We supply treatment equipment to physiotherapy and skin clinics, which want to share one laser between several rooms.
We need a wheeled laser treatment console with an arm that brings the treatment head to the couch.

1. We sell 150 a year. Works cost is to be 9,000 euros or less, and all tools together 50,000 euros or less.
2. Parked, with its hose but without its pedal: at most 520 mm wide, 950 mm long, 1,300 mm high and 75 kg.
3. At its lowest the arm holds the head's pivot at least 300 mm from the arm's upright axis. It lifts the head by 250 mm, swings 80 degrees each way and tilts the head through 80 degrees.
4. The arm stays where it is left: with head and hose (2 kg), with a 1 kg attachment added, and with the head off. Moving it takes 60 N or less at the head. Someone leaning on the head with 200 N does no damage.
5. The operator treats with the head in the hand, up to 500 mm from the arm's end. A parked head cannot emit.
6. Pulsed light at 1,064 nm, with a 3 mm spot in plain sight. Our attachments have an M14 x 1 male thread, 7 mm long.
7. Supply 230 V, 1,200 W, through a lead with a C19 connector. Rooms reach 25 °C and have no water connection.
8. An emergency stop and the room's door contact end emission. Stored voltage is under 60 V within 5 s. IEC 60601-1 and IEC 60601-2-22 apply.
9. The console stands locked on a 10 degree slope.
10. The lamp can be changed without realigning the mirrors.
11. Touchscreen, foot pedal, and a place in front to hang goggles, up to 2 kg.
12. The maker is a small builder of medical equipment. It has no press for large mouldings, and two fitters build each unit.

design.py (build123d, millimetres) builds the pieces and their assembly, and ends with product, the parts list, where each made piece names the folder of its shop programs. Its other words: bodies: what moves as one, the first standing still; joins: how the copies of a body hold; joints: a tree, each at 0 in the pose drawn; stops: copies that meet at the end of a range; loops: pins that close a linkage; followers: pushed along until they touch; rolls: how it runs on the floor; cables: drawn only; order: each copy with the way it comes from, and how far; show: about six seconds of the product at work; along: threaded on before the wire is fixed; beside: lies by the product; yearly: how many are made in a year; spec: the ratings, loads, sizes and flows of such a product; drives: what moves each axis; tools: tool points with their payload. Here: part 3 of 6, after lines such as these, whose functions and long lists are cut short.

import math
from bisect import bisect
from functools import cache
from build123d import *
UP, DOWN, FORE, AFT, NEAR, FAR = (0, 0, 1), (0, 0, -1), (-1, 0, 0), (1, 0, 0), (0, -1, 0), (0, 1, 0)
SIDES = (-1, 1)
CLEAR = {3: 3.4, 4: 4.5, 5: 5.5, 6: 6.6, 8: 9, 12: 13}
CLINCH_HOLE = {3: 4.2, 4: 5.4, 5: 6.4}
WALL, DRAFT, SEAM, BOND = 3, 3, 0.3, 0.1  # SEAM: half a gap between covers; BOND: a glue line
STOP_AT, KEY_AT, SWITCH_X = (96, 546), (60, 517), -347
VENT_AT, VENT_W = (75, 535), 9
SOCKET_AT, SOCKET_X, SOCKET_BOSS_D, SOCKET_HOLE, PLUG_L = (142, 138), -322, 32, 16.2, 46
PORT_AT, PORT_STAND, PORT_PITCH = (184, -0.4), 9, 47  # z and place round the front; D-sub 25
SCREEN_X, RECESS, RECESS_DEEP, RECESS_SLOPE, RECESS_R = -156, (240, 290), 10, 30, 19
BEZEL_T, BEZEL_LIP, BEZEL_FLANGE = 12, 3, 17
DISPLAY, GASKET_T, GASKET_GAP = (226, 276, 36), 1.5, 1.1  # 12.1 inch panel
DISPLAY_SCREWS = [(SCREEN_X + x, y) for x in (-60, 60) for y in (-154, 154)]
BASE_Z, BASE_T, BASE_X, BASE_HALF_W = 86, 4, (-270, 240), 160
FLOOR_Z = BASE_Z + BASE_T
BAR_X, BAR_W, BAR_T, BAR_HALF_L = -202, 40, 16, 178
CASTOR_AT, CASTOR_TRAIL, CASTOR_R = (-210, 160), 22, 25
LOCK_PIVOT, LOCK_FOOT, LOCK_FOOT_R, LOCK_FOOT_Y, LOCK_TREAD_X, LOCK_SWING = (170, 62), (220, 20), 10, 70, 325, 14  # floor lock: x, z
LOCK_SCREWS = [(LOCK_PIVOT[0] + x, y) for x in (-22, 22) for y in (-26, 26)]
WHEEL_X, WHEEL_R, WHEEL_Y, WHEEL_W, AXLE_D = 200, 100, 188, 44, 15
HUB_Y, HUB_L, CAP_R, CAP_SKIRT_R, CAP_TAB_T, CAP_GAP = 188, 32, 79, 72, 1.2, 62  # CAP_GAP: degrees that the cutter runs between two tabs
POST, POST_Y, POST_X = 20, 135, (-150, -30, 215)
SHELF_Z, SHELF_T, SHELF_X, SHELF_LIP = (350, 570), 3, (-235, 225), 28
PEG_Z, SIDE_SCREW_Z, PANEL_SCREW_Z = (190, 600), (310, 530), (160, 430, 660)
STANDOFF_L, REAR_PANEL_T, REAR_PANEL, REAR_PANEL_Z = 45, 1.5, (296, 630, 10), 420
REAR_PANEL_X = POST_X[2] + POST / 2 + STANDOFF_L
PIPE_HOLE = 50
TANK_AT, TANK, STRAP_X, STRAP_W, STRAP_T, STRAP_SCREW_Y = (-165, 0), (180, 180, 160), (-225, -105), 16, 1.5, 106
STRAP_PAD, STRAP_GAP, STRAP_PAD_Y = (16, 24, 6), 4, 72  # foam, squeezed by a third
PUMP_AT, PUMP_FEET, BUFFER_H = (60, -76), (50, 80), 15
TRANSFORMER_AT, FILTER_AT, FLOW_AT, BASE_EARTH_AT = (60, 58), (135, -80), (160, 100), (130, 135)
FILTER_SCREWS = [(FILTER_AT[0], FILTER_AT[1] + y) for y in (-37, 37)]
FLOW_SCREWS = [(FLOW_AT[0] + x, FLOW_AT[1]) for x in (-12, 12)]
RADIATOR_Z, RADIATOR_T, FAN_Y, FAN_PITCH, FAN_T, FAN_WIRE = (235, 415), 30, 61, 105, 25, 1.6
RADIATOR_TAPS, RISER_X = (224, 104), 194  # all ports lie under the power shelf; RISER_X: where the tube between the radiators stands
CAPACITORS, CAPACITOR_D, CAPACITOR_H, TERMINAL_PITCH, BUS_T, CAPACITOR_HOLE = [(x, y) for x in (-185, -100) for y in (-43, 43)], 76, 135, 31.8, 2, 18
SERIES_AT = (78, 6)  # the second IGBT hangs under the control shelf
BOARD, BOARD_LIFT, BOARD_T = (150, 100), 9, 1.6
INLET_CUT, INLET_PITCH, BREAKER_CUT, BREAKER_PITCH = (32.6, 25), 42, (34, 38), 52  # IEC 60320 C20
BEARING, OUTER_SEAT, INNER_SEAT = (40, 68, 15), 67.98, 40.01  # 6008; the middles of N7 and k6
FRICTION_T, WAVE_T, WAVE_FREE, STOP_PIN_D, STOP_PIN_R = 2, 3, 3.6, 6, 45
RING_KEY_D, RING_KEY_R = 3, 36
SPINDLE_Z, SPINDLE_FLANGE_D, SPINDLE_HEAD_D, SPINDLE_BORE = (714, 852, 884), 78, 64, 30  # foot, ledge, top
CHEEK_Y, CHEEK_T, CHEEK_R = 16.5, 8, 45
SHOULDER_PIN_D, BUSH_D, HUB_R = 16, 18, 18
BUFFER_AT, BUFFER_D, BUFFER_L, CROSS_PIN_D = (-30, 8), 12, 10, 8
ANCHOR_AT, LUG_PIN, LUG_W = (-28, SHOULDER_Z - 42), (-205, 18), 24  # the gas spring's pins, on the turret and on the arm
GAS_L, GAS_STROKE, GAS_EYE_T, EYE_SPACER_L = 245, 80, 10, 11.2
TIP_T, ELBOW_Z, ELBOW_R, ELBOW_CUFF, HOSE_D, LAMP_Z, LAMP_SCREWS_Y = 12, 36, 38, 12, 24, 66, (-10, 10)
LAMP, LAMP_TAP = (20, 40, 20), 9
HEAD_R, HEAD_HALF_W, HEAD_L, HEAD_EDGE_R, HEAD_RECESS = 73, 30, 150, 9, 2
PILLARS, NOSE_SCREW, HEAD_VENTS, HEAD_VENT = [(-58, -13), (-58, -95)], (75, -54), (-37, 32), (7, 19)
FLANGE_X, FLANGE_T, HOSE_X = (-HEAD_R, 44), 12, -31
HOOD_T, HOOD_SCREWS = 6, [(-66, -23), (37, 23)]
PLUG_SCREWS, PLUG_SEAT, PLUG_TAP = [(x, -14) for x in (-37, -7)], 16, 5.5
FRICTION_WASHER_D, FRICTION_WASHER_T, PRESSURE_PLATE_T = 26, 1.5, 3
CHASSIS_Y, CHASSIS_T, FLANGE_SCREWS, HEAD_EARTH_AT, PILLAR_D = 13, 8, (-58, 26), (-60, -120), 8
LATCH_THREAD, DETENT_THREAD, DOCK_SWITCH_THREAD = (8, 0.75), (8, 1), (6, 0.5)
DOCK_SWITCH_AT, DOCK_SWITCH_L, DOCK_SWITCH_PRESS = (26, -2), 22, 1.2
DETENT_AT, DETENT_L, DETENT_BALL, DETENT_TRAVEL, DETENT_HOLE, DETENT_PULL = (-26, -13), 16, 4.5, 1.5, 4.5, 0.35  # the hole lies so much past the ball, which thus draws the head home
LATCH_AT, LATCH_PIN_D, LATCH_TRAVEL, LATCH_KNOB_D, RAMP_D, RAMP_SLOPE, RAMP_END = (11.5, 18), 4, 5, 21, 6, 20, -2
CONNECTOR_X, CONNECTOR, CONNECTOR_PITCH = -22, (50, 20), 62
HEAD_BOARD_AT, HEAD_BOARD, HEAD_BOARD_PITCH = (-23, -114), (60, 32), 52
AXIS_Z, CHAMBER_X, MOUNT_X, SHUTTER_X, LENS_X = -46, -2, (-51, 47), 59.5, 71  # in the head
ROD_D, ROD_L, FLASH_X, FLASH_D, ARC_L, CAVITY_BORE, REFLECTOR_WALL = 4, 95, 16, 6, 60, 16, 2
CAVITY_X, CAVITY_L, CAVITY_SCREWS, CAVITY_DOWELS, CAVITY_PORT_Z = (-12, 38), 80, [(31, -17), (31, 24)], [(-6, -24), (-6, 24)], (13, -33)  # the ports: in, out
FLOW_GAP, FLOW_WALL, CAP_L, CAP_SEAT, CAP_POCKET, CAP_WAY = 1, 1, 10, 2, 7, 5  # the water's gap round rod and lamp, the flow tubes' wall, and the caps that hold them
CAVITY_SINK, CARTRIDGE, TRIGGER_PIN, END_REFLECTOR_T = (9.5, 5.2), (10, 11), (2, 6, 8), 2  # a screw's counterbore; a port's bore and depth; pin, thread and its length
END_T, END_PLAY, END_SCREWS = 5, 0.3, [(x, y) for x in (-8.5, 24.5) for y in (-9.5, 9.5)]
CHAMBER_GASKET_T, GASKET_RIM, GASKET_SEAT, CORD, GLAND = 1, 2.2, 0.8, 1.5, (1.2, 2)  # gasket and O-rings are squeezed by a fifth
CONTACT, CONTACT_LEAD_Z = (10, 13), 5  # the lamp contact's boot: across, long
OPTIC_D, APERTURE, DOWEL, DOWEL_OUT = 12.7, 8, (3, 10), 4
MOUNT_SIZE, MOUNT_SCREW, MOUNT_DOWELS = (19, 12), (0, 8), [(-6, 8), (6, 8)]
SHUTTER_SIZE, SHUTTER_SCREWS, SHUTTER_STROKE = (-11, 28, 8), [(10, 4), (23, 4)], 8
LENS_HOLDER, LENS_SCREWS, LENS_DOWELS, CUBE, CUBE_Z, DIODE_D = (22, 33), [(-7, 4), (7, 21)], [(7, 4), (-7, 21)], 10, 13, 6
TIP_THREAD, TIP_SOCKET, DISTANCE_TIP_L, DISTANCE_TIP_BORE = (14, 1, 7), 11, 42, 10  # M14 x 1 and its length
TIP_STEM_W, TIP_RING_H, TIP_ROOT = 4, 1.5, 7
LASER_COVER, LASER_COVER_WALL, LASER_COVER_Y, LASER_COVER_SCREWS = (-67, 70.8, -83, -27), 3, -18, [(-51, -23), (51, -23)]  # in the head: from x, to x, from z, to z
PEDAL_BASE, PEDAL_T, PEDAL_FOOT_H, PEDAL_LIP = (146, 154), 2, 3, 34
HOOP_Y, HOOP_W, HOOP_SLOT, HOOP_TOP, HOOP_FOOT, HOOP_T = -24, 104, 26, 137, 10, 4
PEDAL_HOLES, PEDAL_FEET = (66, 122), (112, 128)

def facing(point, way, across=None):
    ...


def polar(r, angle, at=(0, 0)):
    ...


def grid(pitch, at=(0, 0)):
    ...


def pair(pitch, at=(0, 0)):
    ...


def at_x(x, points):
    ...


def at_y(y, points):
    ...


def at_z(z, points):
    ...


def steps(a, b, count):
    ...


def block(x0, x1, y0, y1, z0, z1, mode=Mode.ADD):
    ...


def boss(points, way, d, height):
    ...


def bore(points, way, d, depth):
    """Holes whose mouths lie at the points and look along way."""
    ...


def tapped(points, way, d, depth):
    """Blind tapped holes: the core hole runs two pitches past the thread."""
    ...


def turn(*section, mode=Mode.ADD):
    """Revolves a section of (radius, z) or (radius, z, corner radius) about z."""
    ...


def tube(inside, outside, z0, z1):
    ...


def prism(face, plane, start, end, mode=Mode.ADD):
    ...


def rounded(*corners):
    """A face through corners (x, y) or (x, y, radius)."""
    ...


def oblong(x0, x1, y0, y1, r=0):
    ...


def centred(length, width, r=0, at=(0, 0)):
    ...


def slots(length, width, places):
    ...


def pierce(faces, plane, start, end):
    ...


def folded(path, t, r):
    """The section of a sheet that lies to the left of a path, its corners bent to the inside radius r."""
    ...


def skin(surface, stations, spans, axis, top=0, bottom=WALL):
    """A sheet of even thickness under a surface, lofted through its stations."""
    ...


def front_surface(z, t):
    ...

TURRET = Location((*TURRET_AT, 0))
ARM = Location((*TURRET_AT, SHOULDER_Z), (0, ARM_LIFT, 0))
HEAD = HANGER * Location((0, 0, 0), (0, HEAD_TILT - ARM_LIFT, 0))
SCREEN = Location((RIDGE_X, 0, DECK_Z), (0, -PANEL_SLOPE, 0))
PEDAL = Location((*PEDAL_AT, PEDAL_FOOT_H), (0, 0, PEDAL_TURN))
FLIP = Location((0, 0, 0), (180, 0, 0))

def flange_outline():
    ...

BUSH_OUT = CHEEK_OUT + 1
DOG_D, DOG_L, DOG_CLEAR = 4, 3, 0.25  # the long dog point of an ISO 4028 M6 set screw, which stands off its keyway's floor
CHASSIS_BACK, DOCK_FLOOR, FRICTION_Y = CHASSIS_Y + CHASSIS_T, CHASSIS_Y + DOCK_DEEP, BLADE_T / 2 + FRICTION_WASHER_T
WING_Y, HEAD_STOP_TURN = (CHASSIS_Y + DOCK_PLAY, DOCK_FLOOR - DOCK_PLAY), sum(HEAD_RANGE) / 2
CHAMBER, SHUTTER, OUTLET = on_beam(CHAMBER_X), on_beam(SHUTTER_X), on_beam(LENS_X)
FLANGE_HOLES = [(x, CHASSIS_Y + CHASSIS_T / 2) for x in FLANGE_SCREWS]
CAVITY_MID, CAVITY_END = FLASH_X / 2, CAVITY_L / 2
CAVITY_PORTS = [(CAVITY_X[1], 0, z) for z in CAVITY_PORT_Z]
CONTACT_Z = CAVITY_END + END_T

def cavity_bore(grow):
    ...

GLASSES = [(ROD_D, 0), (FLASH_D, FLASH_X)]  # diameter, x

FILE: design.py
def make_end_plate():  # it seats on the chamber, and so sets the gasket's squeeze
    with BuildPart() as plate:
        prism(centred(40, 2 * CHASSIS_Y - 1, 2, (CAVITY_MID, 0)), Plane.XY, 0, END_T)
        prism(cavity_bore(GASKET_RIM), Plane.XY, 0, GASKET_SEAT, Mode.SUBTRACT)
        for d, x in GLASSES:
            bore([(x, 0, 0)], DOWN, d + END_PLAY, END_T)
            bore([(x, 0, GASKET_SEAT)], DOWN, d + 2 * GLAND[0], GLAND[1])
        bore(at_z(0, END_SCREWS), DOWN, CLEAR[3], END_T)
    return plate.part


def end_sheet(grow, t):
    with BuildPart() as sheet:
        prism(cavity_bore(grow), Plane.XY, 0, t)
        for d, x in GLASSES:
            bore([(x, 0, 0)], DOWN, d + END_PLAY, t)
    return sheet.part


def make_chamber_gasket():  # seals the chamber's end in the shade of the end reflector, and closes the O-rings' glands
    return end_sheet(GASKET_RIM - 0.2, CHAMBER_GASKET_T)


CAP_FACE = CAVITY_END - END_REFLECTOR_T - CAP_L
FLOW_TUBES = [(d + 2 * FLOW_GAP, d + 2 * (FLOW_GAP + FLOW_WALL), x) for d, x in GLASSES]  # inside, outside, x


def crossover_ways():
    """The waterways of a cap, each with its depth from the outer face."""
    width = FLOW_TUBES[1][0] + 1
    return [(centred(FLASH_X + width, width, width / 2, (CAVITY_MID, 0)), CAP_POCKET)]


def outlet_ways():
    width = FLOW_TUBES[1][0] + 1
    feed = oblong(REFLECTOR_WALL + 0.4 - CAVITY_BORE / 2, CAVITY_MID + 1, -CAP_WAY / 2, CAP_WAY / 2, 1.6)
    return [(feed, CAP_L), (centred(width, width, width / 2, (FLASH_X, 0)), CAP_POCKET), (oblong(FLASH_X, FLASH_X + CAVITY_BORE, -CAP_WAY / 2, CAP_WAY / 2), CAP_POCKET)]


def flow_cap(ways):
    """It fills an end of the chamber's bore and seats both flow tubes; z = 0 faces the reflector."""
    with BuildPart() as cap:
        prism(cavity_bore(-0.05), Plane.XY, 0, CAP_L)
        for inside, outside, x in FLOW_TUBES:
            bore([(x, 0, 0)], DOWN, inside, CAP_L)
            bore([(x, 0, 0)], DOWN, outside + 0.1, CAP_SEAT)
        for face, depth in ways:
            prism(face, Plane.XY, CAP_L - depth, CAP_L, Mode.SUBTRACT)
    return cap.part


def make_crossover_cap():  # leads the water from the rod's flow tube into the lamp's
    return flow_cap(crossover_ways())


def make_outlet_cap():  # feeds the rod's flow tube from the cavity's highest point, so that air is swept out, and leads the lamp's to the outlet
    return flow_cap(outlet_ways())


CUBE_SEAT = (14.3, CHASSIS_Y + CUBE / 2)  # across, deep
NOSE_TAP, NOSE_TAP_L = (AXIS_Z - NOSE_SCREW[1], -CHASSIS_Y, NOSE_SCREW[0] - LENS_X), 6.5


def make_lens_holder():  # lens and window of 12.7 mm, and between them the cube that brings in the aiming beam
    (width, length), (thread, pitch, engaged) = LENS_HOLDER, TIP_THREAD
    with BuildPart() as holder:
        block(-width / 2, width / 2, -CHASSIS_Y, CHASSIS_Y, 0, length)
        bore([(0, 0, 0)], DOWN, APERTURE, length)
        bore([(0, 0, 0)], DOWN, OPTIC_D + 0.1, 4)
        bore([(0, 0, length)], UP, thread - pitch, TIP_SOCKET)
        bore([(0, 0, length)], UP, thread, engaged + 1)
        bore([(0, CHASSIS_Y, CUBE_Z)], FAR, *CUBE_SEAT)
        bore([(width / 2, 0, CUBE_Z)], AFT, DIODE_D + 0.1, width)
        tapped(at_y(CHASSIS_Y, LENS_SCREWS), FAR, 3, 5)
        bore(at_y(CHASSIS_Y, LENS_DOWELS), FAR, DOWEL[0] + 0.03, DOWEL_OUT + 1)
        tapped([NOSE_TAP], NEAR, 3, NOSE_TAP_L)
    return holder.part


def distance_tip_section():
    """From the end that lies on the skin back to the thread; the collar seats on z = 0."""
    (thread, _, engaged), end, r = TIP_THREAD, DISTANCE_TIP_L, DISTANCE_TIP_BORE / 2
    return [(r, end), (r + 1.5, end), (r + 2, end - 0.5), (r + 2, 5), (9, 3), (9, 0), (6.2, 0), (6.2, -2), (thread / 2, -2), (thread / 2, 0.7 - engaged), (thread / 2 - 0.7, -engaged), (r, -engaged)]


def tip_windows():
    """What is milled off the tip's two flanks, in y and z."""
    return [oblong(*sorted((side * TIP_STEM_W / 2, side * 20)), TIP_ROOT, DISTANCE_TIP_L - TIP_RING_H) for side in SIDES]


def make_distance_tip():  # a ring on two stems: set on the skin, it gives a spot of 3 mm that lies in plain sight
    with BuildPart() as tip:
        turn(*distance_tip_section())
        pierce(tip_windows(), Plane.YZ, -10, 10)
    return tip.part


LASER_COVER_IN = LASER_COVER_Y + LASER_COVER_WALL
LAMP_LEADS_X = [CHAMBER_X + side * (CONTACT_Z + CONTACT_LEAD_Z) for side in SIDES]
SHUTTER_LEAD = (SHUTTER_X + 2, 10)  # x, y


def laser_cover_room():
    (x0, x1, z0, z1), wall = LASER_COVER, LASER_COVER_WALL
    return oblong(x0 + wall, x1 - wall, z0 + wall, z1 - wall, 5.5)


def laser_cover_notches():
    """Openings in the lower wall for the chamber's foot and for three leads, each with the y that it reaches."""
    z = LASER_COVER[2]
    return [(centred(width, 20, 0, (x, z)), y) for x, width, y in ((CHAMBER_X, CAVITY_L + 0.6, -CHASSIS_Y - 0.3), *((x, 5.6, -3) for x in LAMP_LEADS_X), (SHUTTER_LEAD[0], 5.6, SHUTTER_LEAD[1] - 1.5))]


def make_laser_cover():  # shuts in light and live parts; its rear wall takes up what passes the rear mirror
    x0, x1, z0, z1 = LASER_COVER
    lugs = [corner for x, z in LASER_COVER_SCREWS[::-1] for corner in ((x + 9, z1, 5.5), (x + 4, z + 4, 4), (x - 4, z + 4, 4), (x - 9, z1, 5.5))]
    with BuildPart() as cover:
        prism(rounded((x0, z0, 3), (x1, z0, 3), (x1, z1, 3), *lugs, (x0, z1, 3)), Plane.XZ, -CHASSIS_Y, -LASER_COVER_Y)
        for face, y in ((laser_cover_room(), LASER_COVER_IN), *laser_cover_notches()):
            prism(face, Plane.XZ, -CHASSIS_Y, -y, Mode.SUBTRACT)
        bore(at_y(CHASSIS_Y, LASER_COVER_SCREWS), FAR, CLEAR[3], CHASSIS_Y - LASER_COVER_Y)
        bore([(x1, 0, AXIS_Z)], AFT, APERTURE, LASER_COVER_WALL + 1)
    return cover.part


def connector_outline(grow):
    return centred(CONNECTOR[0] + 2 * grow, CONNECTOR[1] + 2 * grow, 3 + grow, (CONNECTOR_X, 0))


def make_head_flange():
    with BuildPart() as flange:
        prism(flange_outline(), Plane.XY, -FLANGE_T, 0)
        prism(connector_outline(0.3), Plane.XY, -FLANGE_T, 0, Mode.SUBTRACT)
        bore(at_z(0, FLANGE_HOLES), UP, CLEAR[4], FLANGE_T)
        bore(at_z(-FLANGE_T, FLANGE_HOLES), DOWN, 8, 5)
        bore(at_z(0, HOOD_SCREWS), UP, 4, FLANGE_T)
        bore(at_z(0, pair(CONNECTOR_PITCH, (CONNECTOR_X, 0))), UP, 3, FLANGE_T)
    return flange.part


def make_head_board():
    with BuildPart() as board:
        prism(centred(*HEAD_BOARD), Plane.XY, 0, BOARD_T)
        bore(at_z(BOARD_T, pair(HEAD_BOARD_PITCH)), UP, 3.2, BOARD_T)
    return board.part


# ================================================================ pedal guard

PEDAL_PATH = [(-PEDAL_BASE[0] / 2, PEDAL_LIP), (-PEDAL_BASE[0] / 2, 0), (PEDAL_BASE[0] / 2, 0), (PEDAL_BASE[0] / 2, PEDAL_LIP)]
HOOP_R = PEDAL_BASE[0] / 2
HOOP_CENTRE = HOOP_TOP - PEDAL_FOOT_H - HOOP_T - HOOP_R


def make_pedal_base():
    half = PEDAL_BASE[1] / 2
    with BuildPart() as base:
        prism(folded(PEDAL_PATH, PEDAL_T, PEDAL_T), Plane.XZ, -half, half)
        prism(centred(30, 20, 3, (0, -half)), Plane.XY, 0, PEDAL_T, Mode.SUBTRACT)
        bore(at_z(PEDAL_T, grid(PEDAL_HOLES)), UP, CLEAR[4], PEDAL_T)
    return base.part


def make_pedal_hoop():
    with BuildPart() as hoop:
        with BuildSketch(Plane.XZ.offset(-HOOP_Y)):
            for r, mode in ((HOOP_R + HOOP_T, Mode.ADD), (HOOP_R, Mode.SUBTRACT)):
                add(rounded((-r, HOOP_FOOT), (r, HOOP_FOOT), (r, HOOP_CENTRE + r, r), (-r, HOOP_CENTRE + r, r)), mode=mode)
        extrude(amount=HOOP_W / 2, both=True)
        block(-100, 100, HOOP_Y - HOOP_SLOT / 2, HOOP_Y + HOOP_SLOT / 2, HOOP_CENTRE, 200, Mode.SUBTRACT)
    return hoop.part


# ================================================================ standard parts

SOCKET_HEADS = {3: (5.5, 3, 2.5), 4: (7, 4, 3), 5: (8.5, 5, 4), 6: (10, 6, 5), 8: (13, 8, 6)}  # across, high, key
BUTTON_HEADS = {3: (5.7, 1.65, 2), 4: (7.6, 2.2, 2.5), 5: (9.5, 2.75, 3)}
PAN_HEADS = {2.9: (5.5, 2.4), 4.2: (8, 3.1)}
NUTS = {"ISO4032": {5: (8, 4.7)}, "ISO10511": {4: (7, 3.2, 5), 8: (13, 6.8, 9.2)}}  # across flats, high, with its insert
WASHERS = {4: (4.3, 9, 0.8), 12: (13, 24, 2.5)}

CLINCH_BODY = {3: (6.3, 1.5), 4: (7.9, 2), 5: (8.7, 2)}


def hexagon(flats, z0, z1, mode=Mode.ADD):
    prism(rounded(*(polar(flats / math.sqrt(3), 60 * k) for k in range(6))), Plane.XY, z0, z1, mode)


@cache
def make_standard(designation):
    """A screw, nut, washer, pin, O-ring or insert, by its standard and size."""
    kind, size = designation.split()
    d, length = [*map(float, size.lstrip("M").split("x")), 0][:2]
    r, tip = d / 2, 0.1 * d
    shank = [(0, -length), (r - tip, -length), (r, tip - length), (r, 0)]
    with BuildPart() as part:
        if kind == "ISO4762":
            across, high, key = SOCKET_HEADS[d]
            turn(*shank, (across / 2, 0), (across / 2, high - tip), (across / 2 - tip, high), (0, high))
            hexagon(key, 0.45 * high, high, Mode.SUBTRACT)
        elif kind == "ISO7380":
            across, high, key = BUTTON_HEADS[d]
            turn(*shank, (across / 2, 0), (across / 2, 0.15 * high), (0.34 * across, high, 0.3 * across), (0, high))
            hexagon(key, 0.4 * high, high, Mode.SUBTRACT)
        elif kind == "TAPPING":
            across, high = PAN_HEADS[d]
            turn((0, -length), (0.3, -length), (r, 0.8 * d - length), (r, 0), (across / 2, 0), (across / 2, high, 0.4 * high), (0, high))
            for x, y in ((r, 0.35), (0.35, r)):
                block(-x, x, -y, y, 0.45 * high, high, Mode.SUBTRACT)
        elif kind == "ISO4026":
            turn(*shank, (0, 0))
            hexagon(r, -0.6 * d, 0, Mode.SUBTRACT)
        elif kind == "ISO4028":
            turn((0, -length), (DOG_D / 2, -length), (DOG_D / 2, DOG_L - length), (r - tip, DOG_L - length), (r, DOG_L + tip - length), (r, 0), (0, 0))
            hexagon(r, -0.6 * d, 0, Mode.SUBTRACT)
        elif kind in NUTS:
            flats, high, *insert = NUTS[kind][d]
            hexagon(flats, 0, high)
            for top in insert:
                turn((0, high), (0.47 * flats, high), (0.4 * flats, top), (0, top))
            bore([(0, 0, 0)], DOWN, d, 2 * high)
        elif kind == "ISO7089":
            tube(*WASHERS[d][:2], 0, WASHERS[d][2])
        elif kind == "ISO2338":
            turn((0, 0), (r - 0.6, 0), (r, 0.6), (r, length - 0.6), (r - 0.6, length), (0, length))
        elif kind == "ORING":
            Torus(r + length / 2, length / 2)
        elif kind == "CLINCH":
            tube(d, CLINCH_BODY[d][0], 0, CLINCH_BODY[d][1])
            tube(d, CLINCH_HOLE[d], -0.9, 0)
        elif kind == "STANDOFF":
            tube(d, CLINCH_HOLE[d], 0, length)
        elif kind == "STUD":
            turn((0, 0), (r, 0), (r, length - 0.6), (r - 0.6, length), (0, length))
        elif kind == "INSERT":
            tube(d, d + 1, -length, 0)
        elif kind == "FOOT":
            turn((0, -length), (r - 1, -length), (r, 0), (0, 0))
        elif kind == "DIN6799":
            tube(d, 2 * d, 0, 0.7)
            prism(rounded((0, -0.4 * d), (2 * d, -0.5 * d), (2 * d, 0.5 * d), (0, 0.4 * d)), Plane.XY, 0, 0.7, Mode.SUBTRACT)
    return part.part


def make_ring(inside, outside, high):
    """Friction facings, sleeves and plain bushes; with no inside, rods and optics."""
    with BuildPart() as ring:
        tube(inside, outside, 0, high)
    return ring.part


def make_hard_dowel(d, length):  # at the middle of m6; its lead lies on z = 0
    r = (d + (0.008 if d > 3 else 0.005)) / 2
    with BuildPart() as pin:
        turn((0, 0), (0.446 * d, 0), (r, 0.2 * d), (r, length, 0.08 * d), (0, length))
    return pin.part


def make_shoulder_screw():  # ISO 7379; the shoulder seats on z = 0
    r, length = CROSS_PIN_D / 2, BUFFER_L
    with BuildPart() as screw:
        turn((0, -11), (2.4, -11), (3, -10.4), (3, -2.6), (2.3, -2.6), (2.3, 0), (r - 0.2, 0), (r, 0.2), (r, length), (6.5, length), (6.5, length + 5), (6, length + 5.5), (0, length + 5.5))
        hexagon(4, length + 2.2, length + 5.5, Mode.SUBTRACT)
    return screw.part


def make_grommet():
    r = PIPE_HOLE / 2
    with BuildPart() as grommet:
        turn((r - 4, 2, 1.5), (r + 3, 2, 1), (r + 3, 0), (r, 0), (r, -SHELF_T), (r + 3, -SHELF_T), (r + 3, -SHELF_T - 2, 1), (r - 4, -SHELF_T - 2, 1.5))
    return grommet.part


def make_strap_pad():
    with BuildPart() as pad:
        prism(centred(*STRAP_PAD[:2]), Plane.XY, 0, STRAP_PAD[2])
    return pad.part


def make_capacitor_nut():  # its spigot keeps the can's stud off the shelf
    with BuildPart() as nut:
        hexagon(24, 0, 13)
        boss([(0, 0, 0)], DOWN, CAPACITOR_HOLE - 0.3, SHELF_T - 0.5)
        bore([(0, 0, 13)], UP, 12, 13 + SHELF_T)
    return nut.part


def make_panel_nut(d, flats, high):
    with BuildPart() as nut:
        hexagon(flats, 0, high)
        bore([(0, 0, 0)], DOWN, d, high)
    return nut.part


def make_standoff():
    with BuildPart() as standoff:
        hexagon(8, 0, STANDOFF_L)
        boss([(0, 0, 0)], DOWN, 5, 8)
        bore([(0, 0, STANDOFF_L)], UP, 5, 12)
    return standoff.part


def make_circlip():
    with BuildPart() as clip:
        prism(centred(17.8, 17.8, 8.9, (0, 0.4)), Plane.XY, 0, 1)
        prism(oblong(-5, 5, -10.6, -5, 1), Plane.XY, 0, 1)
        bore([(0, 0, 1)], UP, 14.3, 1)
        block(-1.6, 1.6, -12, 0, 0, 1, Mode.SUBTRACT)
        bore([(x, -8.6, 1) for x in (-3.3, 3.3)], UP, 1.7, 1)
    return clip.part


def make_bearing_inner():
    inside, width = BEARING[0] / 2, BEARING[2]
    with BuildPart() as ring:
        turn((inside, 0, 1), (inside + 4.5, 0), (inside + 4.5, width), (inside, width, 1))
    return ring.part


def make_bearing_outer():  # with balls and seals
    inside, outside, width = BEARING[0] / 2 + 4.55, BEARING[1] / 2, BEARING[2]
    with BuildPart() as ring:
        turn((inside, 0.6), (outside - 4, 0.6), (outside - 4, 0), (outside, 0, 1), (outside, width, 1), (outside - 4, width), (outside - 4, width - 0.6), (inside, width - 0.6))
    return ring.part


def make_ring_nut(d, outside, high):
    with BuildPart() as nut:
        turn((d / 2, 0), (0.43 * outside, 0), (outside / 2, high / 4), (outside / 2, high), (d / 2, high))
        with PolarLocations(outside / 2, 4):
            Box(2 + outside / 20, 1.5 + outside / 13, 3 * high, mode=Mode.SUBTRACT)
    return nut.part


def make_friction_ring():  # a pin in its gap makes it turn with the spindle
    with BuildPart() as ring:
        tube(BEARING[1], SPINDLE_FLANGE_D, 0, FRICTION_T)
        block(-RING_KEY_D / 2 - 0.1, RING_KEY_D / 2 + 0.1, 0, SPINDLE_FLANGE_D, 0, FRICTION_T, Mode.SUBTRACT)
    return ring.part


def make_wave_spring():  # at its free height
    sheet, wave = 0.8, (WAVE_FREE - 0.8) / 2
    rims = [Edge.make_spline([(*polar(d / 2, 90 + a), wave - wave * math.cos(math.radians(6 * a))) for a in range(5, 360, 5)]) for d in (BEARING[1], SPINDLE_FLANGE_D)]
    with BuildPart() as spring:
        extrude(Face.make_surface_from_curves(*rims), amount=sheet, dir=UP)
    return spring.part


def make_flanged_bush():
    with BuildPart() as bush:
        tube(SHOULDER_PIN_D + 0.04, BUSH_D, -CHEEK_T, 0)
        tube(SHOULDER_PIN_D + 0.04, 24, 0, 1)
    return bush.part


DISC_B25, DISC_A16 = (25, 12.2, 0.9, 1.6, 1.1), (16, 8.2, 0.9, 1.25, 1.03)  # DIN 2093: outside, inside, thickness, free and fitted height


def make_disc_spring(outside, inside, t, free, _):
    with BuildPart() as disc:
        turn((outside / 2, 0), (outside / 2, t), (inside / 2, free), (inside / 2, free - t))
    return disc.part


# ================================================================ bought units

def gas_eye():
    """A flat eye about y, its neck along +z."""
    prism(oblong(-8, 8, -8, 8, 8), Plane.XZ, -GAS_EYE_T / 2, GAS_EYE_T / 2)
    block(-6.4, 6.4, -GAS_EYE_T / 2, GAS_EYE_T / 2, 0, 17)
    boss([(0, 0, 17)], UP, 14.4, 3)
    bore([(0, -GAS_EYE_T, 0)], NEAR, 8.1, 2 * GAS_EYE_T)


def make_gas_tube():
    with BuildPart() as body:
        gas_eye()
        turn((0, 20), (9, 20, 3.6), (9, 130), (8.4, 131), (9, 132), (9, 142, 1.8), (4.1, 142), (4.1, 26), (0, 26))
    return body.part


def make_gas_rod():
    with BuildPart() as rod:
        gas_eye()
        boss([(0, 0, 20)], UP, 8, GAS_L - GAS_STROKE - 48)
    return rod.part


CAP_Z = WHEEL_W - 5
HUB_Z = HUB_Y - WHEEL_Y


def make_wheel_bearings():  # the inner rings of two 6002 and their spacer
    with BuildPart() as rings:
        tube(AXLE_D, 21, HUB_Z, HUB_Z + HUB_L)
    return rings.part


def make_wheel_centre():
    r, z = CAP_SKIRT_R, CAP_Z
    with BuildPart() as centre:
        turn((10.55, HUB_Z + 0.5), (21, HUB_Z + 0.5), (21, 16, 3), (r, 16, 3), (r, 2), (80, 2), (80, z), (r + 0.05, z), (r + 0.05, z - 7.05), (r + 0.7, z - 7.05), (r + 0.7, z - 11), (r, z - 11),
             (r, 21, 3), (21, 21, 3), (21, HUB_Z + HUB_L - 0.5), (10.55, HUB_Z + HUB_L - 0.5))
    return centre.part


def make_tyre():  # its outer wall is dished round the cap
    with BuildPart() as tyre:
        turn((80, 0), (WHEEL_R, 0, 12), (WHEEL_R, WHEEL_W, 8), (90, WHEEL_W, 3), (83, WHEEL_W - 8), (80, WHEEL_W - 8))
    return tyre.part


CASTOR_Z = BASE_Z - BAR_T
CASTOR_AXLE = (CASTOR_TRAIL, CASTOR_R - CASTOR_Z)


def make_castor_head():
    with BuildPart() as head:
        turn((0, 15), (4, 15), (5, 14), (5, 0), (18, 0, 2), (18, -4), (6, -4), (6, -6.4), (8.5, -6.4), (8.5, -8.4), (0, -8.4))
    return head.part


def make_castor_fork():
    x, z = CASTOR_AXLE
    with BuildPart() as fork:
        tube(12.2, 36, -6.2, -4.2)
        for y in (-13, 11):
            prism(rounded((-12, -4.2), (x - 4, z - 8, 6), (x + 11, z - 8, 6), (x + 7, z + 29), (12, -4.2)), Plane.XZ, y, y + 2)
        boss([(x, -15, z)], FAR, 6, 30)
        for side in SIDES:
            boss([(x, side * 13, z)], (0, side, 0), 10, 2.4)
    return fork.part


def make_castor_wheel():
    with BuildPart() as wheel:
        half = [(3.1, 10.8), (7, 10.8), (7, 4.5), (18.5, 4.5), (18.5, 9), (CASTOR_R, 9, 3.6)]
        turn(*half, *[(c[0], -c[1], *c[2:]) for c in half[::-1]])
    return wheel.part


def make_lock_bracket():
    x, z = LOCK_PIVOT
    with BuildPart() as bracket:
        prism(centred(60, 68, 5, (x, 0)), Plane.XY, BASE_Z - 3, BASE_Z)
        for y in (-17, 14):
            prism(rounded((x - 26, BASE_Z - 3), (x - 10, z - 11, 8), (x + 10, z - 11, 8), (x + 26, BASE_Z - 3)), Plane.XZ, y, y + 3)
        boss([(x, -19, z)], FAR, 8, 38)
        bore(at_z(BASE_Z, LOCK_SCREWS), UP, CLEAR[5], 3)
    return bracket.part


def make_lock_pedal():
    (x, z), (foot_x, foot_z), end = LOCK_PIVOT, LOCK_FOOT, LOCK_TREAD_X
    with BuildPart() as pedal:
        flank = rounded((x - 14, z + 12, 8), (x - 8, z - 12, 8), (foot_x - 8, foot_z - 7, 4), (foot_x + 8, foot_z - 7, 4), (foot_x + 22, 34, 20), (end - 8, 42), (end - 8, 50), (foot_x + 14, 50, 30))
        for y in (-13.5, 11):
            prism(flank, Plane.XZ, y, y + 2.5)
        prism(oblong(end - 42, end, -30, 30, 6), Plane.XY, 50, 53)
        for k in range(4):
            block(end - 37 + 9 * k, end - 33 + 9 * k, -25, 25, 53, 54)
        boss([(foot_x, -LOCK_FOOT_Y - 12, foot_z)], FAR, 8, 2 * LOCK_FOOT_Y + 24)
        bore([(x, -14, z)], NEAR, 8.2, 28)
    return pedal.part


def make_display():
    length, width, depth = DISPLAY
    with BuildPart() as case:
        prism(centred(length, width, 6), Plane.XY, -depth, -GASKET_GAP - 2)
        for x, y in DISPLAY_SCREWS:
            block(x - SCREEN_X - 8, x - SCREEN_X + 8, math.copysign(width / 2, y), math.copysign(abs(y) + 6, y), -2, 0)
            block(x - SCREEN_X - 8, x - SCREEN_X + 8, math.copysign(width / 2, y), math.copysign(width / 2 + 2, y), -12, 0)
        bore([(x - SCREEN_X, y, 0) for x, y in DISPLAY_SCREWS], UP, CLEAR[4], 2)
    return case.part


def make_display_glass():
    with BuildPart() as glass:
        prism(centred(DISPLAY[0] - 1, DISPLAY[1] - 1, 6), Plane.XY, -GASKET_GAP - 2, -GASKET_GAP)
    return glass.part


def make_stop_body():
    with BuildPart() as body:
        turn((0, -13), (11, -13), (11, 0), (14.75, 0), (14.75, 11, 1.2), (9.17, 11), (9.17, 5), (0, 5))
    return body.part


def make_stop_button():
    with BuildPart() as button:
        turn((0, 10.2), (9, 10.2), (9, 20), (20, 20, 1.5), (20, 39, 9.5), (0, 39))
    return button.part


def make_stop_contacts():
    with BuildPart() as contacts:
        prism(centred(29.5, 29.5, 2), Plane.XY, -19, -13)
        for x in (-9.85, 0.15):
            block(x, x + 9.7, -19, 19, -47, -19)
        bore(at_z(-47, grid((10, 28))), DOWN, 6.5, 2)
    return contacts.part


def make_key_bezel():
    with BuildPart() as bezel:
        turn((8, -16), (11, -16), (11, 0), (15, 0), (15, 7.5), (13.5, 9), (9.65, 9), (9.65, 2), (0, 2), (0, -2), (8, -2))
    return bezel.part


def make_key():
    with BuildPart() as key:
        turn((0, 2.05), (9.5, 2.05), (9.5, 10, 0.6), (0, 10))
        block(-1, 1, -4, 4, 10, 24)
        prism(centred(24, 20, 7, (0, 32)), Plane.YZ, -1, 1)
        bore([(1, 0, 37)], AFT, 5, 2)
    return key.part


def make_key_contacts():
    with BuildPart() as contacts:
        block(-15, 15, -17, 17, -20, -12)
        bore([(0, 0, -12)], UP, 22, 4)
        block(-4.9, 4.9, -20, 20, -45, -20)
        bore([(0, y, -45) for y in (-15, 15)], DOWN, 6.6, 2)
    return contacts.part


def make_vent_foam():
    with BuildPart() as foam:
        add(skin(front_surface, steps(385, 545, 6), [steps(-0.22, 0.5, 10)], 2, WALL + BOND / 2, WALL + 6))
        prism(oblong(-62, 146, 394, 532, 20), Plane.YZ, -400, -250, Mode.INTERSECT)
        bore(at_x(-400, [VENT_AT]), FORE, 96, 150)
    return foam.part


def make_panel_socket(d):
    r = d / 2
    with BuildPart() as socket:
        turn((0, -18), (r - 2, -18), (r - 2, -13), (r, -13), (r, 0), (r + 2, 0), (r + 2, 1.5), (r + 1, 2.5), (r - 2, 2.5), (r - 2, -8), (0, -8))
    return socket.part


def make_pedal_plug():
    with BuildPart() as plug:
        turn((0, -7.5), (5.95, -7.5), (5.95, 2.5), (11, 2.5, 1), (11, 27, 2), (8, 32), (5, PLUG_L), (0, PLUG_L))
    return plug.part


def make_interlock_plug():  # a size smaller than the pedal's, so that neither fits the other's socket
    with BuildPart() as plug:
        turn((0, -7.5), (3.95, -7.5), (3.95, 2.5), (7, 2.5, 1), (7, 20, 2), (0, 20))
    return plug.part


def make_water_coupling():
    with BuildPart() as coupling:
        turn((4.1, -24), (6.5, -24), (6.5, -12), (8, -12), (8, 0), (10, 0), (10, 11), (9, 12), (5, 12), (5, 0), (2.5, 0), (2.5, -12), (4.1, -12))
    return coupling.part


def make_service_port():
    with BuildPart() as port:
        prism(centred(53, 12.5, 1), Plane.XY, 0, 0.8)
        prism(centred(39.5, 11, 1), Plane.XY, -6, 0)
        prism(rounded((-19.5, 4.2, 2), (-18, -4.2, 2), (18, -4.2, 2), (19.5, 4.2, 2)), Plane.XY, 0.8, 6.5)
        bore([(2.76 * (k - 6 + row / 2), 1.4 - 2.8 * row, 6.5) for row in (0, 1) for k in range(13 - row)], UP, 1.1, 4)
        bore(at_z(0.8, pair(PORT_PITCH)), UP, 3.1, 0.8)
    return port.part


def make_warning_lamp():
    with BuildPart() as lamp:
        prism(centred(*LAMP[:2], 6), Plane.XY, 0, LAMP[2])
        fillet(lamp.faces().sort_by(Axis.Z)[-1].edges(), 3)
        bore([(0, y, 0) for y in LAMP_SCREWS_Y], DOWN, 3, LAMP_TAP)
    return lamp.part


def make_hose_elbow():  # its thread points to +x, its mouth down
    with BuildPart() as elbow:
        revolve(Plane.YZ * centred(28, 28, 14), Axis((0, 0, -ELBOW_R), NEAR), 90)
        boss([(0, 0, 0)], AFT, 25, TIP_T + 7)
        boss([(0, 0, 0)], FORE, 31, 5)
        boss([(-ELBOW_R, 0, -ELBOW_R)], DOWN, 30, ELBOW_CUFF)
        revolve(Plane.YZ * centred(20, 20, 10), Axis((0, 0, -ELBOW_R), NEAR), 90, mode=Mode.SUBTRACT)
        bore([(0, 0, 0)], FORE, 20, TIP_T + 7)
        bore([(-ELBOW_R, 0, -ELBOW_R)], UP, HOSE_D + 0.2, ELBOW_CUFF)
    return elbow.part


# ---- cooling
TANK_FACE, TANK_TOP, PORT_L, PORT_FLOOR = TANK_AT[0] + TANK[0] / 2, FLOOR_Z + TANK[2], 14, 2
PUMP_Z = FLOOR_Z + BUFFER_H + 32
SUCTION_TUBE, MAIN_TUBE, SMALL_TUBE = 12, 10, 8  # outside
TANK_PORTS = {"suction": (PUMP_AT[1], PUMP_Z, SUCTION_TUBE), "return": (-20, 205, MAIN_TUBE), "drain": (-35, 106, SMALL_TUBE), "fill": (55, 215, SMALL_TUBE), "overflow": (18, 232, SMALL_TUBE)}  # y, z, tube
TANK_SENSORS = [(TANK_AT[0], y) for y in (-62, 62)]
LID_H, VENT_THREAD = 17, (12, 1.5, 8)
RADIATOR_PORTS, RADIATOR_DROP = (FLOW_AT[1], -20), 83
WATER_Z = RADIATOR_Z[0] - RADIATOR_DROP
FILTER_H, FILTER_FOOT, FLOW_H = 140, 4, 80


def push_in(points, way, tube_d, depth):
    """Push-in ports for a tube of this outside diameter, which stand on the points, and their bores down to depth under them."""
    mouths = [Vector(p) + Vector(way) * PORT_L for p in points]
    boss(points, way, tube_d + 5, PORT_L)
    bore(mouths, way, tube_d + 0.2, PORT_L - PORT_FLOOR)
    bore(mouths, way, tube_d - 3, PORT_L + depth)


def make_tank():
    length, width, height = TANK
    with BuildPart() as tank:
        prism(centred(length, width, 8), Plane.XY, 0, height)
        fillet(tank.faces().sort_by(Axis.Z)[-1].edges(), 6)
        prism(centred(length - 6, width - 6, 5), Plane.XY, 3, height - 6, Mode.SUBTRACT)
        boss([(0, 0, height)], UP, 60, 14)
        bore([(0, 0, height + 14)], UP, 52, 20)
        bore([(0, y, height) for _, y in TANK_SENSORS], UP, 10, 6)
        for y, z, d in TANK_PORTS.values():
            push_in([(length / 2, y, z - FLOOR_Z)], AFT, d, 3)
    return tank.part


def make_tank_lid():
    with BuildPart() as lid:
        turn((30, 2), (34, 2), (34, LID_H, 2), (VENT_THREAD[0] / 2, LID_H), (VENT_THREAD[0] / 2, LID_H - 8), (12, LID_H - 8), (12, 14), (30, 14))
    return lid.part


def make_tank_vent():  # its membrane lets air pass and holds water back
    d, _, length = VENT_THREAD
    with BuildPart() as vent:
        hexagon(17, 0, 4)
        turn((0, -length), (d / 2, -length), (d / 2, 4), (8, 4), (8, 8, 2), (0, 8))
        bore([(0, 0, -length)], DOWN, 7, length + 4)
    return vent.part


def make_tank_sensor(reach, d):
    with BuildPart() as sensor:
        hexagon(14, 0, 6)
        boss([(0, 0, 6)], UP, 8, 8)
        boss([(0, 0, 0)], DOWN, 10, 8)
        boss([(0, 0, -8)], DOWN, d, reach - 8)
    return sensor.part


def make_buffer_plate():
    with BuildPart() as plate:
        turn((0, -8), (2, -8), (2, 0), (7.5, 0), (7.5, 1.5), (0, 1.5))
    return plate.part


def make_pump():
    z = PUMP_Z - FLOOR_Z - BUFFER_H
    with BuildPart() as pump:
        prism(centred(PUMP_FEET[0] + 14, PUMP_FEET[1] + 14, 5), Plane.XY, 0, 2)
        block(-20, 20, -16, 16, 2, z - 18)
        boss([(-36, 0, z)], AFT, 52, 82)
        boss([(-36, 0, z)], FORE, 60, 26)
        boss([(-50, 0, z)], UP, 16, 34)
        push_in([(-62, 0, z)], FORE, SUCTION_TUBE, 15)
        push_in([(-50, 0, z + 34)], UP, MAIN_TUBE, 34)
        block(20, 40, -8, 8, z, z + 32)  # its plug
        bore(at_z(2, grid(PUMP_FEET)), UP, CLEAR[4], 2)
    return pump.part


def make_water_filter():
    with BuildPart() as housing:
        turn((0, 0), (26, 0), (27, FILTER_H - 30), (30, FILTER_H - 30), (30, FILTER_H, 3), (0, FILTER_H))
        bore([(0, 0, FILTER_H - 8)], UP, 46, FILTER_H - 20)
        for at, d in zip(at_z(FILTER_H, pair(30)), (MAIN_TUBE, SMALL_TUBE)):
            push_in([at], UP, d, 8)
        prism(centred(24, 88, 6), Plane.XY, 0, FILTER_FOOT)
        bore([(0, y - FILTER_AT[1], 0) for _, y in FILTER_SCREWS], DOWN, CLEAR[4], FILTER_FOOT)
    return housing.part


def make_flow_sensor():
    with BuildPart() as sensor:
        prism(centred(34, 18, 3), Plane.XY, 0, FLOW_H)
        push_in([(0, 0, FLOW_H)], UP, SMALL_TUBE, FLOW_H + FLOOR_Z - WATER_Z + 3)
        push_in([(17, 0, WATER_Z - FLOOR_Z)], AFT, MAIN_TUBE, 17)
        bore([(x - FLOW_AT[0], 0, 0) for x, _ in FLOW_SCREWS], DOWN, 4, 9)
    return sensor.part


FANS = [(side * FAN_Y, z) for z in RADIATOR_Z for side in SIDES]
FAN_SCREWS = [p for at in FANS for p in grid((FAN_PITCH, FAN_PITCH), at)]
FAN_TAPS = [p for at in pair(2 * FAN_Y) for p in grid((FAN_PITCH, FAN_PITCH), at)]


def make_radiator():  # its back lies on x = 0
    with BuildPart() as radiator:
        prism(centred(2 * FAN_Y + 120, 120, 3), Plane.YZ, -RADIATOR_T, 0)
        pierce([centred(88, 7, 0, (side * FAN_Y, 10 * k)) for side in SIDES for k in range(-5, 6)], Plane.YZ, -RADIATOR_T, 0)
        for y in RADIATOR_PORTS:
            block(-RADIATOR_T, -4, y - 10, y + 10, -RADIATOR_DROP - 10, -60)
        push_in([(-RADIATOR_T, y, -RADIATOR_DROP) for y in RADIATOR_PORTS], FORE, MAIN_TUBE, 12)
        bore(at_x(0, grid(RADIATOR_TAPS)), AFT, 4, 9)
        bore(at_x(-RADIATOR_T, FAN_TAPS), FORE, 4, 9)
    return radiator.part


def make_fan_frame():
    with BuildPart() as frame:
        for z in (0, FAN_T - 4):
            prism(centred(120, 120, 6), Plane.XY, z, z + 4)
        boss([(0, 0, 0)], UP, 119.6, FAN_T)
        bore([(0, 0, 0)], DOWN, 115.6, FAN_T)
        boss([(0, 0, 0)], UP, 42, 3.4)
        for x, y in ((58.5, 2.2), (2.2, 58.5)):
            block(-x, x, -y, y, 0, 3.4)
        bore(at_z(0, grid((FAN_PITCH, FAN_PITCH))), DOWN, 4.3, FAN_T)
    return frame.part


def make_fan_guard():
    with BuildPart() as guard:
        with BuildSketch():
            for r in range(57, 7, -7):
                Circle(r + FAN_WIRE / 2)
                Circle(r - FAN_WIRE / 2, mode=Mode.SUBTRACT)
            for angle in (45, 135):
                Rectangle(FAN_PITCH * math.sqrt(2), 2 * FAN_WIRE, rotation=angle)
            with GridLocations(FAN_PITCH, FAN_PITCH, 2, 2):
                Circle(CLEAR[4] / 2 + FAN_WIRE)
                Circle(CLEAR[4] / 2, mode=Mode.SUBTRACT)
        extrude(amount=FAN_WIRE)
    return guard.part


def make_fan_rotor():
    sections = [Plane((r, 0, 14), (0, *polar(1, lean)), AFT) * centred(chord, 1.4) for r, lean, chord in ((18, 48, 20), (53.5, 28, 36))]
    blade = Solid.make_loft([face.outer_wire() for face in sections])
    with BuildPart() as rotor:
        turn((0, 3.8), (21, 3.8), (21, FAN_T - 0.5, 1.7), (0, FAN_T - 0.5))
        with PolarLocations(0, 7):
            add(blade)
    return rotor.part


# ---- supplies and switchgear
TRANSFORMER, CHARGER, SIMMER, SUPPLY = (160, 95), (200, 120, 90), (90, 60, 35), (159, 97, 30)
IGBT, RESISTOR, FUSE, MAINS_FILTER, CONTACTOR, TRIGGER = (80, 62, 50), (66, 30, 40), (66, 26, 30), (64, 44, 32), (60, 44, 66), (26, 20, 8)
TERMINAL_H = 6


def make_transformer():
    d, high = TRANSFORMER
    with BuildPart() as transformer:
        turn((0, 0), (d / 2, 0, 3), (d / 2, high, 14), (24, high, 8), (20, high - 12), (0, high - 12))
        bore([(0, 0, 0)], DOWN, 8, 20)
    return transformer.part


def make_capacitor():
    r = CAPACITOR_D / 2
    with BuildPart() as can:
        turn((0, -16), (5, -16), (6, -15), (6, 0), (r, 0, 2), (r, CAPACITOR_H - 9), (r - 1.2, CAPACITOR_H - 7), (r, CAPACITOR_H - 5), (r, CAPACITOR_H, 2), (0, CAPACITOR_H))
        boss(at_z(CAPACITOR_H, pair(TERMINAL_PITCH)), UP, 13, TERMINAL_H)
        bore(at_z(CAPACITOR_H + TERMINAL_H, pair(TERMINAL_PITCH)), UP, 5, 10)
    return can.part


def make_supply_module(size, feet, d, depth):
    """A cased module with tapped feet, vents in its lid and a terminal strip at each end."""
    length, width, high = size
    with BuildPart() as module:
        prism(centred(length, width, 2), Plane.XY, 0, high)
        pierce(slots(4, width - 24, [(10 * k, 0) for k in range(-int(length / 20) + 3, int(length / 20) - 2)]), Plane.XY, high - 2, high)
        for side in SIDES:
            block(side * (length / 2 - 16), side * (length / 2 - 4), 8 - width / 2, width / 2 - 8, high, high + TERMINAL_H)
        bore(at_z(0, grid(feet)), DOWN, d, depth)
    return module.part


def make_eared_module(size, pitch, hole):
    """A potted part with two ears, and four terminals on top."""
    length, width, high = size
    with BuildPart() as module:
        prism(centred(pitch + 3 * hole, width, 3), Plane.XY, 0, 3)
        prism(centred(length, width, 2), Plane.XY, 3, high)
        boss(at_z(high, grid((0.7 * length, 0.5 * width))), UP, 0.26 * width, 0.1 * high)
        bore(at_z(3, pair(pitch)), UP, hole, 3)
    return module.part


def make_mains_inlet():
    with BuildPart() as inlet:
        prism(centred(INLET_PITCH + 11, 31, 5), Plane.XY, 0, 3)
        prism(centred(INLET_CUT[0] - 0.4, INLET_CUT[1] - 0.4, 1), Plane.XY, -22, 0)
        prism(centred(28.5, 21, 3), Plane.XY, -17, 3, Mode.SUBTRACT)
        for x, y in ((-6.5, -4), (6.5, -4), (0, 4)):
            block(x - 2.5, x + 2.5, y - 1, y + 1, -30, -3)
        bore(at_z(3, pair(INLET_PITCH)), UP, CLEAR[3], 3)
    return inlet.part


def make_breaker():
    with BuildPart() as breaker:
        prism(centred(38, BREAKER_PITCH + 12, 2), Plane.XY, -36, 0)
        prism(rounded((-18.5, 0), (18.5, 0), (18.5, 9), (0, 5), (-18.5, 4)), Plane.YZ, -16.5, 16.5)
        boss(at_z(-36, grid((19, 48))), DOWN, 6, 6)
        bore([(0, side * BREAKER_PITCH / 2, 0) for side in SIDES], UP, 3, 7)
    return breaker.part


# ---- laser and dock
def make_reflector():
    with BuildPart() as reflector:
        prism(cavity_bore(-0.1), Plane.XY, -CAP_FACE, CAP_FACE)
        prism(cavity_bore(-REFLECTOR_WALL), Plane.XY, -CAP_FACE, CAP_FACE, Mode.SUBTRACT)
        bore(CAVITY_PORTS[:1], AFT, 6, CAVITY_X[1] - FLASH_X)
        bore([(CAVITY_X[1], 0, 0)], AFT, TRIGGER_PIN[0] + 1, CAVITY_X[1] - FLASH_X)
    return reflector.part


def make_flow_tube(inside, outside):
    half = CAP_FACE + CAP_SEAT - 0.1
    with BuildPart() as glass:
        tube(inside, outside, -half, half)
    return glass.part


def make_end_reflector():
    return end_sheet(-0.1, END_REFLECTOR_T)


LAMP_GLASS, LAMP_PIN, TRIGGER_BAND_D = CONTACT_Z + 3, (3, 7), FLOW_TUBES[1][1] + 0.8


def make_flashlamp():
    r, length = LAMP_PIN[0] / 2, LAMP_PIN[1]
    with BuildPart() as lamp:
        half = [(0, LAMP_GLASS + length), (r, LAMP_GLASS + length), (r, LAMP_GLASS), (FLASH_D / 2, LAMP_GLASS - 2)]
        turn(*half, *[(r, -z) for r, z in half[::-1]])
    return lamp.part


def make_trigger_wire():  # it lies on the lamp's flow tube, so that the lamp slides out through an end plate; the trigger pin bears on its middle band
    d, half = FLOW_TUBES[1][1], CAP_FACE - 2
    with BuildPart() as wire:
        for z, width in ((-half, 0.8), (0, 6), (half, 0.8)):
            tube(d, TRIGGER_BAND_D, z - width / 2, z + width / 2)
        block(d / 2, TRIGGER_BAND_D / 2 - 0.05, -0.3, 0.3, -half, half)
    return wire.part


def make_trigger_pin():  # its sealing collar seats on z = 0
    (pin, thread, length), reach = TRIGGER_PIN, CAVITY_X[1] - FLASH_X - TRIGGER_BAND_D / 2
    with BuildPart() as feed:
        turn((0, -reach), (pin / 2, -reach, 0.4), (pin / 2, -length), (thread / 2, -length), (thread / 2, 0), (5, 0), (5, 8, 1.5), (0, 8))
    return feed.part


def make_lamp_contact():  # its boot butts on the end plate, so that the two of them also locate the lamp
    (d, length), glass, r = CONTACT, LAMP_GLASS - CONTACT_Z, LAMP_PIN[0] / 2
    with BuildPart() as contact:
        turn((FLASH_D / 2, 0), (d / 2, 0), (d / 2, length, 1.5), (0, length), (0, glass + LAMP_PIN[1] + 0.5), (r, glass + LAMP_PIN[1] + 0.5), (r, glass + 0.5), (FLASH_D / 2, glass + 0.5))
    return contact.part


def make_mirror_mount():  # z looks away from the rod; both adjusters face the near side
    width, depth = MOUNT_SIZE
    with BuildPart() as mount:
        block(-width / 2, width / 2, -10, CHASSIS_Y, 0, depth)
        block(-width / 2, width / 2, -10, 9, 3.5, 4.3, Mode.SUBTRACT)
        for x in (-5, 5):
            boss([(x, -10, 8)], NEAR, 5, 3.5)
            bore([(x, -13.5, 8)], NEAR, 2, 2)
        bore([(0, 0, 0)], DOWN, APERTURE, depth)
        bore([(0, 0, 0)], DOWN, OPTIC_D + 0.1, 3)
        bore(at_y(CHASSIS_Y, [MOUNT_SCREW]), FAR, 4, 6.5)
        bore(at_y(CHASSIS_Y, MOUNT_DOWELS), FAR, DOWEL[0] + 0.03, DOWEL_OUT + 1)
    return mount.part


def make_shutter():
    x0, x1, depth = SHUTTER_SIZE
    with BuildPart() as shutter:
        block(x0, x1, -12, CHASSIS_Y, 0, depth)
        block(-5.1, 5.1 + SHUTTER_STROKE + 2, -5.1, 5.1, 3.4, 4.6, Mode.SUBTRACT)
        bore([(0, 0, 0)], DOWN, 6, depth)
        bore(at_y(CHASSIS_Y, SHUTTER_SCREWS), FAR, 3, 5.5)
    return shutter.part


def make_shutter_blade():
    with BuildPart() as blade:
        block(-5, 5, -5, 5, 3.5, 4.5)
    return blade.part


def make_cube():
    with BuildPart() as cube:
        Box(CUBE, CUBE, CUBE)
    return cube.part


def make_latch_body():  # its hexagon seats on z = 0
    with BuildPart() as body:
        turn((0, -4.5), (3.5, -4.5), (4, -4), (4, 0), (0, 0))
        hexagon(10, 0, 3)
        boss([(0, 0, 3)], UP, 9, 9)
        bore([(0, 0, 12)], UP, LATCH_PIN_D + 0.06, 20)
    return body.part


def make_latch_pin():  # with its knob
    r, knob, tip = LATCH_PIN_D / 2, LATCH_KNOB_D / 2, -4.5 - LATCH_TRAVEL
    with BuildPart() as pin:
        turn((0, tip), (r, tip, 1), (r, 12.3), (4.6, 12.3), (4.6, 3.3), (knob, 3.3), (knob, 9), (knob - 2.5, 12, 2), (knob - 2.5, 15, 2), (knob, 18, 1), (knob, 22, 2), (0, 22))
    return pin.part


DOCK_FACE = CHASSIS_Y - 0.1  # where the bodies of detent and dock switch end
DETENT_OUT = WING_Y[0] - DOCK_FACE + DETENT_BALL / 2 - math.sqrt((DETENT_BALL / 2) ** 2 - (DETENT_HOLE / 2 - DETENT_PULL) ** 2)  # the ball rests on its hole's rim


def make_detent_body():  # its mouth lies on z = 0
    r = DETENT_THREAD[0] / 2
    with BuildPart() as body:
        turn((0, -DETENT_L), (r - 0.5, -DETENT_L), (r, 0.5 - DETENT_L), (r, 0), (0, 0))
        bore([(0, 0, 0)], UP, DETENT_BALL + 0.06, DETENT_BALL + 0.5)
        hexagon(4, -DETENT_L, 3 - DETENT_L, Mode.SUBTRACT)
    return body.part


def make_detent_ball():
    with BuildPart() as ball:
        Sphere(DETENT_BALL / 2)
    return ball.part


def make_dock_switch():  # its mouth lies on z = 0
    with BuildPart() as body:
        tube(0, DOCK_SWITCH_THREAD[0], -DOCK_SWITCH_L, 0)
        bore([(0, 0, 0)], UP, 3.06, 8)
    return body.part


def make_switch_plunger():  # its round tip lies on z = 0
    with BuildPart() as plunger:
        turn((0, -7), (1.5, -7), (1.5, 0, 1.5), (0, 0))
    return plunger.part


def make_push_in_cartridge():
    d, depth = CARTRIDGE
    with BuildPart() as cartridge:
        turn((2, -depth), (d / 2 - 0.6, -depth), (d / 2, 1 - depth), (d / 2, 0), (5.5, 0), (5.5, 1), (4, 1), (4, 3), (5.5, 3), (5.5, 4.5), (3.05, 4.5), (3.05, 1.5 - depth), (2, 1.5 - depth))
    return cartridge.part


def make_head_socket():
    with BuildPart() as socket:
        prism(connector_outline(0), Plane.XY, -FLANGE_T, 10)
        prism(centred(CONNECTOR_PITCH + 8, CONNECTOR[1] + 3, 3, (CONNECTOR_X, 0)), Plane.XY, 0, 2)
        prism(connector_outline(-2), Plane.XY, -FLANGE_T, -2, Mode.SUBTRACT)
        bore(at_z(2, pair(CONNECTOR_PITCH, (CONNECTOR_X, 0))), UP, CLEAR[3], 2)
    return socket.part


def make_head_plug():
    with BuildPart() as plug:
        prism(connector_outline(-2.1), Plane.XY, 0, FLANGE_T - 2.2)
        prism(connector_outline(0), Plane.XY, -23.9, 0)
        bore(at_y(CONNECTOR[1] / 2, PLUG_SCREWS), FAR, 3, PLUG_TAP)
    return plug.part


TREADLE_PIN = (48, 26)  # y, z

def make_foot_switch():
    y, z = TREADLE_PIN
    with BuildPart() as base:
        prism(centred(80, 134, 6), Plane.XY, 0, 3)
        block(-36.5, 36.5, -50, 52, 3, 23)
        block(-32, 32, y - 3.5, y + 3.5, 23, 29.2)
        boss([(-39.5, y, z)], AFT, 4, 79)
        boss([(0, 52, 10)], FAR, 12, 11)
        bore(at_z(3, grid(PEDAL_HOLES)), UP, CLEAR[4], 3)
    return base.part


def make_treadle():
    with BuildPart() as treadle:
        prism(centred(80, 110, 5), Plane.XY, 19, 33)
        fillet(treadle.faces().sort_by(Axis.Z)[-1].edges(), 2)
        block(-37.5, 37.5, -52.5, 57.5, 19, 30, Mode.SUBTRACT)
        for k in range(7):
            block(-33, 33, 9 * k - 42, 9 * k - 39.5, 33, 34)
        bore(at_x(40, [TREADLE_PIN]), AFT, 4.2, 80)
    return treadle.part


# ================================================================ where things sit

def seats(points, way, frame=Location()):
    return [frame * facing(p, way) for p in points]


def flanks(y, points, frame=Location(), look=1):
    """Seats on the near and the far side, at points in x and z; look = -1 turns them inward."""
    return [frame * facing((x, side * y, z), (0, side * look, 0)) for side in SIDES for x, z in points]


def on_rear(at, lift=0):
    return facing((REAR_PANEL_X + REAR_PANEL_T + lift, *at), AFT, FAR)


def on_pad(at, lift=0):
    return facing((SWITCH_X - lift, *at), FORE, NEAR)


def point(frame, *xyz):
    return (frame * Pos(*xyz)).position


def way_of(frame):
    return Plane(frame).z_dir


def unit_frame(start, end):
    way = (end - start).normalized()
    return facing(start, way, Vector(FAR).cross(way))


POWER_Z, CONTROL_Z = SHELF_Z
BUS_Z = POWER_Z + CAPACITOR_H + TERMINAL_H
SERIES = Pos(*SERIES_AT, CONTROL_Z - SHELF_T) * FLIP
WHEELS = flanks(WHEEL_Y, [(WHEEL_X, WHEEL_R)])
CASTORS = [Pos(CASTOR_AT[0], side * CASTOR_AT[1], CASTOR_Z) for side in SIDES]
FAN_SEATS = seats(at_x(REAR_PANEL_X - RADIATOR_T, FANS), FORE)
SLEEVE_SEATS = seats([(POST_X[2] + POST / 2, side * POST_Y, z) for side in SIDES for z in SIDE_SCREW_Z], AFT)
SOCKET = facing((SOCKET_X, *SOCKET_AT), FORE)
DISPLAY_SEAT = SCREEN * Pos(SCREEN_X, 0, -BEZEL_T)
ANCHOR, LUG = point(TURRET, ANCHOR_AT[0], 0, ANCHOR_AT[1]), point(ARM, LUG_PIN[0], 0, LUG_PIN[1])
SHOULDER_STACK, HANGER_STACK = BUSH_OUT + WASHERS[12][2], FRICTION_Y + PRESSURE_PLATE_T
WASHER_T = WASHERS[4][2]
HOOD = HEAD * Pos(0, 0, -HEAD_L - FLANGE_T)
HEAD_BOARD_SEAT = HEAD * facing((HEAD_BOARD_AT[0], CHASSIS_Y - 3, HEAD_BOARD_AT[1]), NEAR, AFT)
CHAMBER_ENDS = [HEAD * CHAMBER * Pos(0, 0, CAVITY_END), HEAD * CHAMBER * Pos(0, 0, -CAVITY_END) * FLIP]
LATCH = HEAD * facing((LATCH_AT[0], CHASSIS_BACK, LATCH_AT[1]), FAR)
TIP_SEAT = HEAD * OUTLET * Pos(0, 0, LENS_HOLDER[1])
RADIATORS = [Pos(REAR_PANEL_X, 0, z) for z in RADIATOR_Z]
PILOT_L, MONITOR_L, DIODE_X = 12, 8, CUBE / 2 + 1.5
DETENT, DOCK_SWITCH = seats(at_y(DOCK_FACE, [DETENT_AT, DOCK_SWITCH_AT]), FAR, HEAD)
SWITCH = PEDAL * Pos(0, 0, PEDAL_T)


def disc_pair(frame, y, disc):
    """Two disc springs rim to rim, from the face at -y outward."""
    rim = y + disc[4]
    return [frame * facing((0, -rim, 0), way) for way in (FAR, NEAR)]


def nut_seat(frame, y, disc):
    return seats([(0, -y - 2 * disc[4], 0)], NEAR, frame)
